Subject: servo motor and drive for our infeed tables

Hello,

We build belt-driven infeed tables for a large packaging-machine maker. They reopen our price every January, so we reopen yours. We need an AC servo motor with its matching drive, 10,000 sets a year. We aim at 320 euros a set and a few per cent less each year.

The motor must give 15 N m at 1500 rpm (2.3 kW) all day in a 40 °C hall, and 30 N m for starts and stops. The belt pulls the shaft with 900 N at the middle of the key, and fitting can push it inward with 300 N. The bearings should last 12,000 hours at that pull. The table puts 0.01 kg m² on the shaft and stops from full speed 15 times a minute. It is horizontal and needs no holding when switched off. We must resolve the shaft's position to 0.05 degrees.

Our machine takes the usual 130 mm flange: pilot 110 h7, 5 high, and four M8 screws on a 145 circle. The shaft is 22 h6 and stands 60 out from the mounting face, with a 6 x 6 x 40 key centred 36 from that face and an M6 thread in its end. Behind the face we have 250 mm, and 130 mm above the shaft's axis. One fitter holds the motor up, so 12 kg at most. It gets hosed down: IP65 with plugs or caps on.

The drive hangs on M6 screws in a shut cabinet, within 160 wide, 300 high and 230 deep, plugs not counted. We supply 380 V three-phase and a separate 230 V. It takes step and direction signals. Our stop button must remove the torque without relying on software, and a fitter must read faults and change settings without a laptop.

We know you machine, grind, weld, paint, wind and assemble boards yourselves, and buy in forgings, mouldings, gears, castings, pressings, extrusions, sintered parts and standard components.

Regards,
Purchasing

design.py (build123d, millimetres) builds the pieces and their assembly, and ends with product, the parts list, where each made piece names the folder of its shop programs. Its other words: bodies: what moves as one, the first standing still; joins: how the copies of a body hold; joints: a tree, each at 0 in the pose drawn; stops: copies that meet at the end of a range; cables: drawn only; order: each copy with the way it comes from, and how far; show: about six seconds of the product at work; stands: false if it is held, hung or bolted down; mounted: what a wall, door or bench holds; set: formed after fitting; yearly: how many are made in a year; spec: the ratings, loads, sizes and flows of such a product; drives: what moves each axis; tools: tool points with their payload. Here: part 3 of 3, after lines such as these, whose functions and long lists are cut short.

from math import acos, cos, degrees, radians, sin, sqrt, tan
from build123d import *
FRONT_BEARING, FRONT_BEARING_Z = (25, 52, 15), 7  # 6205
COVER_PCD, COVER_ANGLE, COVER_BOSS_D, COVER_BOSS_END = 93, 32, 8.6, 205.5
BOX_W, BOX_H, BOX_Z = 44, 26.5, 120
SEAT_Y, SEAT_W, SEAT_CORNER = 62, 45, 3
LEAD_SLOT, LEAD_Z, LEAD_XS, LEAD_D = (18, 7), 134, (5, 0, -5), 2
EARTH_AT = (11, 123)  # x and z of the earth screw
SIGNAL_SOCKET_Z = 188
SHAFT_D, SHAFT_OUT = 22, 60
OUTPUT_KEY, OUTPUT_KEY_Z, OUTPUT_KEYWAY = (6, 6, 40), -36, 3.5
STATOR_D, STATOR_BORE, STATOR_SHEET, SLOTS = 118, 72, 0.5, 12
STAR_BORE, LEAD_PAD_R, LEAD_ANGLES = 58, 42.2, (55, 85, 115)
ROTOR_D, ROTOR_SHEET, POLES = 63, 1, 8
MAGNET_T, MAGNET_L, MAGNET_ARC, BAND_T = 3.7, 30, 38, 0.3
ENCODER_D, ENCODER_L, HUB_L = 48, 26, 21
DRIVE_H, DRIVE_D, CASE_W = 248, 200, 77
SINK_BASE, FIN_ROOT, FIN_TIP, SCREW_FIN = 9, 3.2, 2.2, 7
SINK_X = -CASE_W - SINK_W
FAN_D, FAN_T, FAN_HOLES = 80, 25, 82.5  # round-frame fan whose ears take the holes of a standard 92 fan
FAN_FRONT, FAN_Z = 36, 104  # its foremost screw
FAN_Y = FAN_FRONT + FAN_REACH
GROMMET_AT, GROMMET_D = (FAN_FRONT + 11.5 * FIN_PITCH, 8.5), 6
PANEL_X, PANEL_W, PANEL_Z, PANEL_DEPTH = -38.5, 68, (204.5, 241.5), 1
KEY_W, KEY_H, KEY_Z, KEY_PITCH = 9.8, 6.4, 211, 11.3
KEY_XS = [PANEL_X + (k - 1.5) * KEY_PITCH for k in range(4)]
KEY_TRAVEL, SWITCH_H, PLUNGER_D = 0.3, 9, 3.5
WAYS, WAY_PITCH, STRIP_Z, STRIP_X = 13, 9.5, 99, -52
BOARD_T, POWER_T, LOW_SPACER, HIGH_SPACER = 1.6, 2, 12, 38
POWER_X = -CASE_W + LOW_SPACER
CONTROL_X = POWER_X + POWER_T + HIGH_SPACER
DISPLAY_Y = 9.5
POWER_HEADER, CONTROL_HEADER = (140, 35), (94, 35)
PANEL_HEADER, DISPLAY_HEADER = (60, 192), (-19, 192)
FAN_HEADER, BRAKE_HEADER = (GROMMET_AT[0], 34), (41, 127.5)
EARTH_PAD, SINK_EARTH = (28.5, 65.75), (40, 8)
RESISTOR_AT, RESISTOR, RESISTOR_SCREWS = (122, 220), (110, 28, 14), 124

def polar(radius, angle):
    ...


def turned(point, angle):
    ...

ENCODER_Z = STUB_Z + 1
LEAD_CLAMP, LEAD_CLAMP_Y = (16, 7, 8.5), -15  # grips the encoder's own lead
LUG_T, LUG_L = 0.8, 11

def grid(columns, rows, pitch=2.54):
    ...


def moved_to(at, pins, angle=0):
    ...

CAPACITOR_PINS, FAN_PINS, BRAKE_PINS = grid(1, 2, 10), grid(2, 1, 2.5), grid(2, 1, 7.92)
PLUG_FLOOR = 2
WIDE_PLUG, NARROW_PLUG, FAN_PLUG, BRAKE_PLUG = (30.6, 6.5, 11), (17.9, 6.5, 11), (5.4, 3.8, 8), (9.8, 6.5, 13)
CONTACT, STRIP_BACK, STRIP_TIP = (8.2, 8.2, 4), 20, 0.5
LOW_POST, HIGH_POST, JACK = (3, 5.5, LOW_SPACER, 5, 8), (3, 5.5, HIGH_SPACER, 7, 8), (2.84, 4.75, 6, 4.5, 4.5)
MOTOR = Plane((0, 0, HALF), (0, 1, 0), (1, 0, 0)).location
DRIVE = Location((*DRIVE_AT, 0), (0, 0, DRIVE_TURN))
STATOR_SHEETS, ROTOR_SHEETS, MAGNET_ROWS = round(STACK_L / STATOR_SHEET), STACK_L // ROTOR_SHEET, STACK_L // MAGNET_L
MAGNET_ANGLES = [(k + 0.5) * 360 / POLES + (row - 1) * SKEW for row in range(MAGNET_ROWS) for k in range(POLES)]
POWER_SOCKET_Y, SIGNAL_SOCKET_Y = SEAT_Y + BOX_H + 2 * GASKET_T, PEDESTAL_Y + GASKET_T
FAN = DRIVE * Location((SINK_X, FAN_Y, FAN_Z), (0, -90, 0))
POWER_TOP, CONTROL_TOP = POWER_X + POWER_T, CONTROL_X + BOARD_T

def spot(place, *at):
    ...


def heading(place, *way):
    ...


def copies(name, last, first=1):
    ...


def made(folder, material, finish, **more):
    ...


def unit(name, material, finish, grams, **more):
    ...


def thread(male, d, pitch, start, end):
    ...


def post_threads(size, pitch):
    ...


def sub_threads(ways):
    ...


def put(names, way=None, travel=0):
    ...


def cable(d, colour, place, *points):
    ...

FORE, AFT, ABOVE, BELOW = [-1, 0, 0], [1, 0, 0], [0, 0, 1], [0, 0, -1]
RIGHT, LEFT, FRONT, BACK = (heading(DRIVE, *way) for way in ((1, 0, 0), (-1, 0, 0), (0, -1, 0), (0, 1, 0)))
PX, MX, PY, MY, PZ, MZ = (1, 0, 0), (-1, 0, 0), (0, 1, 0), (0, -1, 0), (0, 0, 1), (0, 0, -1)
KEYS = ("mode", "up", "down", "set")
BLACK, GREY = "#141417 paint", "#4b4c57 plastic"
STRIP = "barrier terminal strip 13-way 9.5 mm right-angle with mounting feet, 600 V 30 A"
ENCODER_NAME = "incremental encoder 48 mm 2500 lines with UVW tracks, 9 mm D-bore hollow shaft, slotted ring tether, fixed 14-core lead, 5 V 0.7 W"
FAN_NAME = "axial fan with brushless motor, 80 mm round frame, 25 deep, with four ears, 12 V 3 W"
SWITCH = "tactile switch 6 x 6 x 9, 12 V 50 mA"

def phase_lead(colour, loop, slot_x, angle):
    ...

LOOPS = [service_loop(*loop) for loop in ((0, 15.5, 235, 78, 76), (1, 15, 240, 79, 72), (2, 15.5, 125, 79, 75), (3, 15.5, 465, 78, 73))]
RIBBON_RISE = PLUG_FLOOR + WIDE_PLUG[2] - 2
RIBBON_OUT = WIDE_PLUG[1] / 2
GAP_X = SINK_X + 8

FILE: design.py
# Rails
#   380 V 3~, 6 A      terminals R S T -> three 16 A fuses -> rectifier in the power module
#   540 V link, 11 A   charging resistor and relay -> four capacitors -> a shunt in each rail -> inverter and chopper (1200 V, 25 A)
#   230 V 1~, 0.1 A    terminals L1 L2 -> fuse -> supply module
#   12 V, 1.8 A        supply module -> fan, gate supply, and the control board through the wide ribbon
#   15 V, 0.66 A       converter with reinforced insulation -> gate drivers and relay coil
#   5 V, 0.1 A         regulator on the link's minus -> short-circuit optocouplers and two timers
#   3.3 V, 0.5 A       converter on the power board -> current transducers and the optocouplers' outputs
#   5 V 1 A, 3.3 V     regulators on the control board -> encoder, display, logic
# Loads
#   motor, 5.3 A rated and 11 A peak: inverter -> terminals U V W; power socket -> three leads -> winding board -> coils in star
#   earth: terminals FG -> green lead -> earth screw in the heat sink; power socket -> green lead -> earth screw in the frame
#   encoder: its own lead -> signal socket; feedback socket -> line receivers
#   braking resistor: chopper -> terminal B1, linked by the installer to B2 -> resistor header -> two leads
#   fan: 12 V -> fan header -> two-core lead through the grommet
#   currents in V and W: Hall transducers, 20 A -> wide ribbon -> controller
#   link voltage and module thermistor: each sets a timer's period -> optocoupler -> wide ribbon -> controller
#   link shunts, 39 A: optocouplers -> wide ribbon -> latch that turns bridge and chopper off within 3 us, without the controller
#   the machine's stop button, first contact: command socket -> optocoupler that disables the bridge's buffer without the controller
#   its second contact: command socket -> optocoupler -> wide ribbon -> transistor in the 15 V converter's 12 V feed; the chopper goes off too
#   digits and keys: display board -> narrow ribbon -> controller
CABLES = [
    *[phase_lead(*lead) for lead in zip(("red", "yellow", "blue"), LOOPS, LEAD_XS, LEAD_ANGLES)],
    cable(2, "green", MOTOR, *LOOPS[3], ((-10, 68, BOX_Z - 6), (0, -1, 3)), ((EARTH_AT[0] - LUG_L, SEAT_Y + 1.9, EARTH_AT[1]), PX)),
    cable(2, "green", DRIVE, ((POWER_X, *EARTH_PAD), MX), ((POWER_X - 10, EARTH_PAD[0], EARTH_PAD[1] - 10), MZ),
          ((1.9 - CASE_W, SINK_EARTH[0], 30), MZ), ((1.9 - CASE_W, SINK_EARTH[0], SINK_EARTH[1] + LUG_L), MZ)),
    cable(4, "black", MOTOR, ((*turned((LEAD_CLAMP[0] / 2, LEAD_CLAMP_Y), COVER_ANGLE), ENCODER_Z + ENCODER_L + 5), (*polar(1, COVER_ANGLE), 0)),
          ((27, 12, 208), (0, 4, 1)), ((5, 29, 215), MX), ((-16, 12, 214), MY), ((-3, -3, 209), (4, 0, -1)), ((10, 14, 204), PY),
          ((4, 33, 197), (-1, 3, -2)), ((0, SIGNAL_SOCKET_Y - 6, SIGNAL_SOCKET_Z), PY)),
    *[cable(1, "grey" if k else "red", DRIVE, ((CONTROL_TOP + RIBBON_RISE, CONTROL_HEADER[0] + RIBBON_OUT, z), PY),
            ((CONTROL_TOP + RIBBON_RISE, 111, z), PY), ((CONTROL_X - 7, 123, z), MX), ((POWER_TOP + RIBBON_RISE, POWER_HEADER[0] - RIBBON_OUT, z), PY))
      for k, (_, z) in enumerate(moved_to(POWER_HEADER, grid(1, 20, -1.27)))],
    *[cable(1, "grey" if k else "red", DRIVE, ((DISPLAY_HEADER[0] + RIBBON_OUT, DISPLAY_Y + BOARD_T + RIBBON_RISE, z), PX),
            ((-7, 32, z), PY), ((CONTROL_TOP + RIBBON_RISE, PANEL_HEADER[0] - RIBBON_OUT, z), PY))
      for k, (_, z) in enumerate(moved_to(PANEL_HEADER, grid(1, 10, -1.27)))],
    *[cable(2.4, "white", DRIVE, ((7 - CASE_W, RESISTOR_AT[0] - RESISTOR[0] / 2, RESISTOR_AT[1] - y), MY),
            ((-56, BRAKE_HEADER[0] + y + 4, 216 - y / 2), (2, -1, -1)), ((-38, BRAKE_HEADER[0] + y, 185), MZ),
            ((-38, BRAKE_HEADER[0] + y, BRAKE_HEADER[1] + 10), MZ), ((POWER_TOP + PLUG_FLOOR + BRAKE_PLUG[2], BRAKE_HEADER[0] + y, BRAKE_HEADER[1]), MX))
      for y, _ in BRAKE_PINS],
    cable(3, "black", DRIVE, ((SINK_X - 2, *moved_to((FAN_Y, FAN_Z), [polar(FAN_D / 2, -45)])[0]), (0, 1, -1)),
          ((SINK_X - 2, GROMMET_AT[0] - 6, 48), (0, 1, -1)), ((SINK_X, GROMMET_AT[0], 34), (0.3, 0, -1)),
          ((GAP_X, GROMMET_AT[0], 16), (0.7, 0, -1)), ((-CASE_W - SINK_BASE - 2, *GROMMET_AT), PX), ((-53, *GROMMET_AT), PX),
          ((-40, GROMMET_AT[0], 21), PZ), ((POWER_TOP + PLUG_FLOOR + FAN_PLUG[2], *FAN_HEADER), MX)),
]

STATOR_STACK, ROTOR_STACK = copies("Stator lamination", STATOR_SHEETS), copies("Rotor lamination", ROTOR_SHEETS)
MAGNETS, COILS = copies("Rotor magnet", POLES * MAGNET_ROWS), copies("Stator coil", SLOTS)
ON_POWER_BOARD = [*copies("Link capacitor", 4), "Charging relay-1", "Supply module-1", "Fan header-1", "Resistor header-1", "Wide header-1"]

MOTOR_STEPS = [
    {"group": "stator", "steps": [
        # The sheets are stacked and baked on an arbor whose blade lies in their dowel notch.
        put(STATOR_STACK[0]), *[put(name, AFT, 2) for name in STATOR_STACK[1:]],
        put(copies("Slot liner", SLOTS), AFT, 100), put("Coil former-1", FORE, 10), put("Coil former-2", AFT, 10),
        {"put": COILS, "in_place": "wound"}, put("Winding board-1", AFT, 10)]},
    {"group": "front end", "steps": [
        put("Front flange-1"), put(["Front bearing outer ring-1", "Front bearing inner ring-1"], AFT, 25),
        put("Bearing shim-1", AFT, 10), put("Bore circlip-1", AFT, 10), put("O-ring-1", AFT, 15)]},
    {"group": "rotor", "steps": [
        put("Shaft-1"), put("Rotor key-1", [0, 1, 0], 15), *[put(name, AFT, 165) for name in ROTOR_STACK], put("Clamp ring-1", AFT, 75),
        *[put(name, heading(MOTOR, *polar(1, a)), 15) for name, a in zip(MAGNETS, MAGNET_ANGLES)],
        # Once banded, the rotor is balanced in two planes with putty in its lightening holes
        {"put": ["Magnet band-1"], "in_place": "wound"}, put(["Rear bearing outer ring-1", "Rear bearing inner ring-1"], AFT, 45),
        put("@front end", FORE, 90), put("Shaft circlip-1", FORE, 70), put("Oil seal-1", FORE, 70), put("Output key-1", [0, 1, 0], 65)]},
    {"group": "rear end", "steps": [put("Rear shield-1"), put("Wave washer-1", FORE, 20), put("O-ring-2", FORE, 10)]},
    put("Frame-1"), put("@stator", FORE, 125), put("Stator dowel-1", ABOVE, 10),
    put("@rotor", FORE, 180), put(copies("Flange screw", 4), FORE, 90),
    put(["Lead grommet-1", "Earth lug-1"], ABOVE, 10), put("Earth lock washer-1", ABOVE, 10), put("Earth screw-1", ABOVE, 15),
    put("@rear end", AFT, 50), put(copies("Shield screw", 4), AFT, 50),
    put(["Encoder body-1", "Encoder hub-1"], AFT, 25), put("Hub lock washer-1", AFT, 25), put("Hub screw-1", AFT, 25),
    # Direct current from U to V holds the rotor while the encoder is turned in its slots to the edge of track U.
    put(copies("Tether lock washer", 2), AFT, 45), put(copies("Tether screw", 2), AFT, 45),
    put("Cover gasket-1", AFT, 45), put("Encoder cover-1", AFT, 45), put(copies("Encoder cover screw", 4), AFT, 65),
    put("Box gasket-1", ABOVE, 10), put("Terminal box-1", ABOVE, 10), put(copies("Socket gasket", 2), ABOVE, 40),
    # The leads are soldered with each socket held 25 above its seat; their slack coils up under it as it goes down.
    put(["Power socket-1", "Signal socket-1"], ABOVE, 45), put(copies("Box screw", 3) + copies("Socket screw", 3), ABOVE, 65),
    put(copies("Dust cap", 2), ABOVE, 60), put(["Box screw-4", "Socket screw-4"], ABOVE, 70)]

DRIVE_STEPS = [
    {"group": "power stage", "steps": [
        put("Power board-1"), put(ON_POWER_BOARD, RIGHT, 10), put(["Barrier strip-1", *copies("Strip contact", WAYS)], RIGHT, 60),
        put(copies("Strip screw", 2), RIGHT, 60), put(copies("Strip nut", 2), LEFT, 10),
        put(copies("Wire clamp", WAYS), FRONT, 15), put(copies("Terminal screw", WAYS), FRONT, 20)]},
    {"group": "controller", "steps": [
        put("Control board-1"), put(["Wide header-2", "Narrow header-1"], RIGHT, 10),
        put(["Command socket-1", "Command socket shell-1"], RIGHT, 20), put(["Feedback socket-1", "Feedback socket shell-1"], RIGHT, 20),
        put(copies("Jack post", 4), FRONT, 15)]},
    {"group": "display", "steps": [
        put("Display board-1"), put(copies("Digit", 5), FRONT, 10),
        *[put([f"Switch body-{k}", f"Switch plunger-{k}"], FRONT, 10) for k in range(1, 5)], put("Narrow header-2", BACK, 10)]},
    {"group": "front", "steps": [
        put("Front cover-1"), put(copies("Display insert", 4), BACK, 35), put("Ear insert-1", BELOW, 10), put("Ear insert-2", ABOVE, 10),
        put(copies("Lid insert", 2), FRONT, 10),
        put("Window-1", FRONT, 5), put("Overlay-1", FRONT, 5),
        put("@display", BACK, 35), put(copies("Display screw", 4), BACK, 30), put("Narrow plug-2", BACK, 25)]},
    {"group": "side", "steps": [put("Side cover-1"), put(copies("Insert", 3), BACK, 10)]},
    {"group": "drive", "steps": [
        put("Heat sink-1"), put(["Power module-1", "Braking resistor-1", "Grommet-1"], RIGHT, 15),
        put(copies("Tab lock washer", 4), RIGHT, 25), put(copies("Tab screw", 4), RIGHT, 25),
        put(copies("Short spacer", 8), RIGHT, 25), put("@power stage", RIGHT, 10),
        put("Earth lug-2", BELOW, 25), put("Earth lock washer-2", RIGHT, 70), put("Earth screw-2", RIGHT, 70),
        put(copies("Long spacer", 4) + copies("Board screw", 4), RIGHT, 60), put(["Wide plug-1", "Fan plug-1", "Resistor plug-1"], RIGHT, 55),
        put("@controller", RIGHT, 20), put(copies("Board screw", 8, 5), RIGHT, 20), put("Wide plug-2", RIGHT, 15),
        put("@front", FRONT, 40), put(copies("Lug screw", 2), RIGHT, 90), put("Narrow plug-1", RIGHT, 25),
        put("@side", RIGHT, CASE_W + 5), put("Ear screw-1", BELOW, 12), put("Ear screw-2", ABOVE, 12),
        put("Back plate-1", BACK, 5), put(copies("Plate screw", 7), BACK, 12),
        put(["Fan frame-1", "Fan impeller-1"], LEFT, 5), put("Fan guard-1", LEFT, 5), put(copies("Fan screw", 4), LEFT, 40),
        put("Terminal lid-1", FRONT, 5), put(copies("Lid screw", 2), FRONT, 10)]},
    put("@drive", ABOVE, 190)]

product = {
    "name": "130ST AC servo motor with drive",
    "yearly": 10000,
    "pieces": {
        "Frame": made("frame", "aluminium 6063-T6", BLACK),
        "Front flange": made("front_flange", "aluminium A356", BLACK),
        "Rear shield": made("rear_shield", "aluminium A356", BLACK),
        "Encoder cover": made("encoder_cover", "aluminium A356", BLACK),
        "Terminal box": made("terminal_box", "aluminium A380", BLACK),
        "Shaft": made("shaft", "steel C45", "polished steel"),
        "Stator lamination": made("stator_lamination", "electrical steel M400-50A", "steel"),
        "Rotor lamination": made("rotor_lamination", "steel DC01", "steel"),
        "Clamp ring": made("clamp_ring", "free-cutting steel 11SMnPb30", "steel"),
        "Coil former": made("coil_former", "PBT-GF30 V0", "#e6dfc8 plastic"),
        "Slot liner": made("slot_liner", "PET", "white plastic"),
        "Winding board": made("winding_board", "FR4", "green plastic"),  # the high-Tg grade
        "Cover gasket": made("cover_gasket", "rubber NBR", "black rubber"),
        "Box gasket": made("box_gasket", "rubber NBR", "black rubber"),
        "Socket gasket": made("socket_gasket", "rubber NBR", "black rubber"),
        "Lead grommet": made("lead_grommet", "silicone", "grey rubber"),
        "Dust cap": made("dust_cap", "rubber NBR", "black rubber"),
        "Heat sink": made("heat_sink", "aluminium 6063-T6", "aluminium"),
        "Back plate": made("back_plate", "aluminium 5052-H32", "aluminium"),
        "Front cover": made("front_cover", "PC-ABS V0", GREY),
        "Side cover": made("side_cover", "PC-ABS V0", GREY),
        "Overlay": made("overlay", "PC", "#bcd8e6 plastic", flexible=True),
        "Window": made("window", "PC", "#b0281e clear plastic"),
        "Terminal lid": made("terminal_lid", "PC", "#e4ecf0 clear plastic"),  # the flame-retardant grade
        "Fan guard": made("fan_guard", "steel DC01", BLACK),
        "Power board": made("power_board", "FR4", "green plastic"),
        "Control board": made("control_board", "FR4", "green plastic"),
        "Display board": made("display_board", "FR4", "green plastic"),

        "Stator coil": unit("enamelled copper wire 0.9 mm class F, 58 turns", "copper", "copper", 77),
        "Rotor magnet": unit("NdFeB N45SH arc magnet R35.2 x R31.5 x 30", "steel", "nickel", 18),
        "Magnet band": unit("glass-fibre banding tape 0.3 mm", "fabric", "#d8cf9e plastic", 10),
        # Both bearings are 2RS C3, greased for life, and drawn without seals or balls
        "Front bearing inner ring": {"bought": "BEARING 6205"}, "Front bearing outer ring": {"bought": "BEARING 6205"},
        "Rear bearing inner ring": {"bought": "BEARING 6204"}, "Rear bearing outer ring": {"bought": "BEARING 6204"},
        "Bore circlip": unit("circlip DIN 472 52x2", "spring steel", "blackened steel", 8, flexible=True),
        "Bearing shim": unit("shim ring DIN 988 42x52x0.15", "spring steel", "steel", 0.9),
        "Shaft circlip": unit("circlip DIN 471 25x1.2", "spring steel", "blackened steel", 2, flexible=True),
        "Wave washer": unit("wave washer for a 47 mm bearing seat, 3 high when free", "spring steel", "blackened steel", 2, flexible=True),
        "Output key": unit("parallel key DIN 6885 A 6x6x40", "steel C45", "steel", 11),
        "Rotor key": unit("parallel key DIN 6885 A 8x7x80", "steel C45", "steel", 34),
        "Oil seal": unit("radial shaft seal TC 25x40x7", "rubber NBR", "black rubber", 9),
        "O-ring": {"bought": "ORING 116x1.5"}, "Stator dowel": {"bought": "ISO2338 4x6"},
        "Encoder body": unit(ENCODER_NAME, "aluminium", "black plastic", 105), "Encoder hub": unit(ENCODER_NAME, "steel", "steel", 16),
        # Each socket has brass pins in an insulator and a coupling thread, drawn as one plain body
        "Power socket": unit("aviation socket size 28, 4 pins, 500 V 25 A", "zinc", BLACK, 60),
        "Signal socket": unit("aviation socket size 28, 15 pins, 5 A", "zinc", BLACK, 58),
        "Earth lug": unit("ring terminal M4 for 1.5 mm2", "copper", "tin", 0.65),
        **{f"{name} lock washer": unit("toothed lock washer DIN 6798 A 4.3", "spring steel", "zinc steel", 0.14) for name in ("Earth", "Hub", "Tab")},
        "Tether lock washer": unit("toothed lock washer DIN 6798 A 3.2", "spring steel", "zinc steel", 0.06),
        "Fan frame": unit(FAN_NAME, "PBT-GF30", "black plastic", 62), "Fan impeller": unit(FAN_NAME, "PBT-GF30", "black plastic", 24),
        "Grommet": unit("rubber sleeve grommet for a 6 mm hole", "rubber EPDM", "black rubber", 0.4),
        "Power module": unit("IGBT module FP25R12W2T4 with rectifier, chopper and thermistor, 1200 V 25 A", "PBT-GF30", "#e8e4d8 plastic", 39),
        "Braking resistor": unit("aluminium-clad resistor 100 ohm 60 W", "aluminium", "aluminium", 100),
        "Link capacitor": unit("snap-in electrolytic capacitor 470 uF 400 V, 35 x 50", "aluminium", "#1b2440 plastic", 62),
        "Charging relay": unit("relay G2RL-1A-E 16 A, 12 V coil", "PBT-GF30", "black plastic", 12),
        "Supply module": unit("AC-DC module IRM-20-12, 230 V to 12 V 1.8 A", "PBT-GF30", "black plastic", 59),
        "Barrier strip": unit(STRIP, "PBT-GF30 V0", "black plastic", 41),
        "Strip contact": unit(STRIP, "brass", "nickel", 2, threads=[thread(False, 4, 0.7, (0, 0, 0), (0, 0, -CONTACT[2]))]),
        "Wire clamp": unit("square terminal washer M4", "steel", "nickel", 0.4),
        "Fan header": unit("header JST XH 2-way 3 A", "PA6", "white plastic", 0.3), "Fan plug": unit("plug JST XH 2-way 3 A", "PA6", "white plastic", 0.3),
        "Resistor header": unit("header JST VH 2-way 10 A", "PA6", "white plastic", 1), "Resistor plug": unit("plug JST VH 2-way 10 A", "PA6", "white plastic", 1),
        "Wide header": unit("box header 20-way, 50 V 1 A", "PBT-GF30", "black plastic", 2.5), "Wide plug": unit("ribbon plug 20-way, 50 V 1 A", "PBT-GF30", "grey plastic", 2.5),
        "Narrow header": unit("box header 10-way, 50 V 1 A", "PBT-GF30", "black plastic", 1.5), "Narrow plug": unit("ribbon plug 10-way, 50 V 1 A", "PBT-GF30", "grey plastic", 1.5),
        "Command socket": unit("D-sub socket 25-way right-angle", "PBT-GF30", "black plastic", 9),
        "Command socket shell": unit("D-sub socket 25-way right-angle", "steel", "nickel", 5, threads=sub_threads(25)),
        "Feedback socket": unit("D-sub socket 15-way right-angle", "PBT-GF30", "black plastic", 6),
        "Feedback socket shell": unit("D-sub socket 15-way right-angle", "steel", "nickel", 4, threads=sub_threads(15)),
        "Jack post": unit("D-sub jack post 4-40 UNC", "brass", "nickel", 0.9, threads=post_threads(JACK, 0.635)),
        "Digit": unit("seven-segment LED digit HDSP-7503, red, 2 V 20 mA", "PC", "#c8281e plastic", 0.7),
        "Switch body": unit(SWITCH, "PA6", "black plastic", 0.2), "Switch plunger": unit(SWITCH, "PA6", "black plastic", 0.05),
        "Short spacer": unit("hex spacer M3 male-female, 12 long", "brass", "brass", 2.5, threads=post_threads(LOW_POST, 0.5)),
        "Long spacer": unit("hex spacer M3 male-female, 38 long", "brass", "brass", 8.4, threads=post_threads(HIGH_POST, 0.5)),
        "Insert": {"bought": "INSERT M3x6"}, "Ear insert": {"bought": "INSERT M3x4"},
        # The motor's screws, but for the earth screw, carry a locking and sealing patch (DIN 267-27)
        "Flange screw": {"bought": "ISO7045 M5x20"}, "Shield screw": {"bought": "ISO4762 M5x25"},
        "Encoder cover screw": {"bought": "ISO4762 M4x45"}, "Hub screw": {"bought": "ISO4762 M4x12"},
        "Tether screw": {"bought": "ISO7045 M3x8"}, "Earth screw": {"bought": "ISO7045 M4x6"},
        "Box screw": {"bought": "ISO7045 M3x35"}, "Socket screw": {"bought": "ISO7045 M3x10"},
        "Ear screw": {"bought": "ISO10642 M3x8"}, "Strip screw": {"bought": "ISO7045 M3x12"}, "Strip nut": {"bought": "ISO10511 M3"},
        "Plate screw": {"bought": "ISO10642 M3x8"}, "Lug screw": {"bought": "ISO7045 M3x8"},
        "Fan screw": {"bought": "ISO7045 M4x35"}, "Tab screw": {"bought": "ISO7045 M4x6"},
        "Board screw": {"bought": "ISO7045 M3x6"}, "Terminal screw": {"bought": "ISO7045 M4x6"},
        "Display screw": {"bought": "ISO7045 M3x6"}, "Display insert": {"bought": "INSERT M3x5"},
        "Lid screw": {"bought": "ISO7045 M3x6"}, "Lid insert": {"bought": "INSERT M3x4"},
    },
    "bodies": {
        "frame": ["Frame-1"],
        "rotor": ["Shaft-1", "Output key-1", "Rotor key-1", *ROTOR_STACK, "Clamp ring-1", *MAGNETS, "Magnet band-1", "Shaft circlip-1",
                  "Front bearing inner ring-1", "Rear bearing inner ring-1", "Encoder hub-1", "Hub lock washer-1", "Hub screw-1"],
        "impeller": ["Fan impeller-1"],
        **{f"{name} plunger": [f"Switch plunger-{k}"] for k, name in enumerate(KEYS, 1)},
    },
    "joins": [
        *[[a, b, "glue"] for a, b in zip(STATOR_STACK, STATOR_STACK[1:])],
        [STATOR_STACK[0], "Frame-1", "press"],  # the baked stack is shrunk in as one, and the fit carries heat and torque
        [STATOR_STACK[STATOR_SHEETS // 2], "Frame-1", "glue"],  # the epoxy in the seat's recess takes over as the frame warms
        ["Stator dowel-1", "Frame-1", "press"],
        ["Output key-1", "Shaft-1", "press"],
        *[[name, "Winding board-1", "solder"] for name in COILS],
        *[[name, former, "tie"] for name in COILS for former in copies("Coil former", 2)],  # wound on, then varnished
        *[[name, ROTOR_STACK[(k // POLES * MAGNET_L + MAGNET_L // 2) // ROTOR_SHEET], "glue"] for k, name in enumerate(MAGNETS)],
        *[["Magnet band-1", name, "glue"] for name in MAGNETS],
        *[[name, "Shaft-1", "press"] for name in (*ROTOR_STACK, "Clamp ring-1", "Front bearing inner ring-1", "Rear bearing inner ring-1")],
        ["Oil seal-1", "Front flange-1", "press"],
        ["Dust cap-1", "Power socket-1", "press"], ["Dust cap-2", "Signal socket-1", "press"],
        ["Grommet-1", "Heat sink-1", "press"], ["Lead grommet-1", "Frame-1", "press"],
        *[[name, "Side cover-1", "press"] for name in copies("Insert", 3)],  # knurled and set hot
        *[[name, "Front cover-1", "press"] for name in copies("Display insert", 4) + copies("Ear insert", 2) + copies("Lid insert", 2)],  # knurled and set hot
        *[[name, "Barrier strip-1", "press"] for name in copies("Strip contact", WAYS)],
        ["Overlay-1", "Front cover-1", "glue"], ["Window-1", "Overlay-1", "glue"],
        # The capacitors are also bedded in silicone, and module and resistor lie on heat paste
        *[[name, "Power board-1", "solder"] for name in (*ON_POWER_BOARD, "Power module-1", *copies("Strip contact", WAYS))],
        *[[name, "Control board-1", "solder"] for name in ("Wide header-2", "Narrow header-1", "Command socket-1", "Feedback socket-1")],
        *[[name, "Display board-1", "solder"] for name in (*copies("Digit", 5), *copies("Switch body", 4), "Narrow header-2")],
        # Plugs hold by their contacts and detents, and pull off by hand
        *[[f"{name} plug-{k}", f"{name} header-{k}", "press"] for name, count in (("Wide", 2), ("Narrow", 2), ("Fan", 1), ("Resistor", 1))
          for k in range(1, count + 1)],
    ],
    "joints": [
        {"name": "shaft", "type": "hinge", "on": "frame", "moves": "rotor", "at": spot(MOTOR, 0, 0, FRONT_BEARING_Z), "axis": AFT},
        {"name": "fan", "type": "hinge", "on": "frame", "moves": "impeller", "at": spot(FAN, 0, 0, FAN_T / 2), "axis": LEFT},
        *[{"name": name, "type": "slide", "on": "frame", "moves": f"{name} plunger", "at": spot(DRIVE, x, PANEL_DEPTH, KEY_Z),
           "axis": BACK, "range": [0, KEY_TRAVEL]} for name, x in zip(KEYS, KEY_XS)],
    ],
    # The return spring and the stop at rest are inside each bought switch
    "stops": [{"joint": name, "at": KEY_TRAVEL, "between": [f"Switch plunger-{k}", f"Switch body-{k}"]}
              for k, name in enumerate(KEYS, 1)],
    # 4 pole pairs, 232 turns a phase, skewed magnets at 100 C: 15 N m at 5.3 A with 177 W of copper loss, 30 N m at 11 A, 0.3 N m of cogging.
    "drives": [{"joint": "shaft", "by": ["Stator coil-1", "Rotor magnet-1"], "rated": 15, "peak": 30, "speed": 9000, "brake": False},
               {"joint": "fan", "by": ["Fan frame-1", "Fan impeller-1"], "rated": 0.003, "peak": 0.006, "speed": 21600, "brake": False}],
    "tools": [{"on": "Shaft-1", "at": spot(MOTOR, 0, 0, OUTPUT_KEY_Z), "payload_kg": 90}],  # no carried mass, but 900 N of belt pull
    "cables": CABLES,
    "order": MOTOR_STEPS + DRIVE_STEPS,
    "show": [{"move": {"set": KEY_TRAVEL}, "seconds": 0.3}, {"move": {"set": 0, "fan": 360}, "light": True, "seconds": 0.4},
             {"move": {"shaft": 90, "fan": 1080}, "seconds": 0.8}, {"move": {"shaft": 180, "fan": 1800}, "seconds": 0.8},
             {"move": {"shaft": 1080, "fan": 3600}, "seconds": 2}, {"move": {"shaft": 0, "fan": 5400}, "seconds": 2}],
    "stands": False,
    "mounted": ["Front flange-1", "Back plate-1"],  # in use the motor is bolted to its machine and the drive hangs in a shut cabinet
    "spec": {"grams": 13800,
             "volts": 380, "watts": 2300, "mates": [["Front flange-1", "PCD 145"], ["Shaft-1", "M6"]],
             "loads": [{"joint": "shaft", "newton_metres": 30},
                       {"on": "Shaft-1", "newtons": 900, "way": [0, 0, -1], "at": spot(MOTOR, 0, 0, OUTPUT_KEY_Z)},
                       {"on": "Shaft-1", "newtons": 300, "way": AFT, "at": spot(MOTOR, 0, 0, -SHAFT_OUT)}]},
}
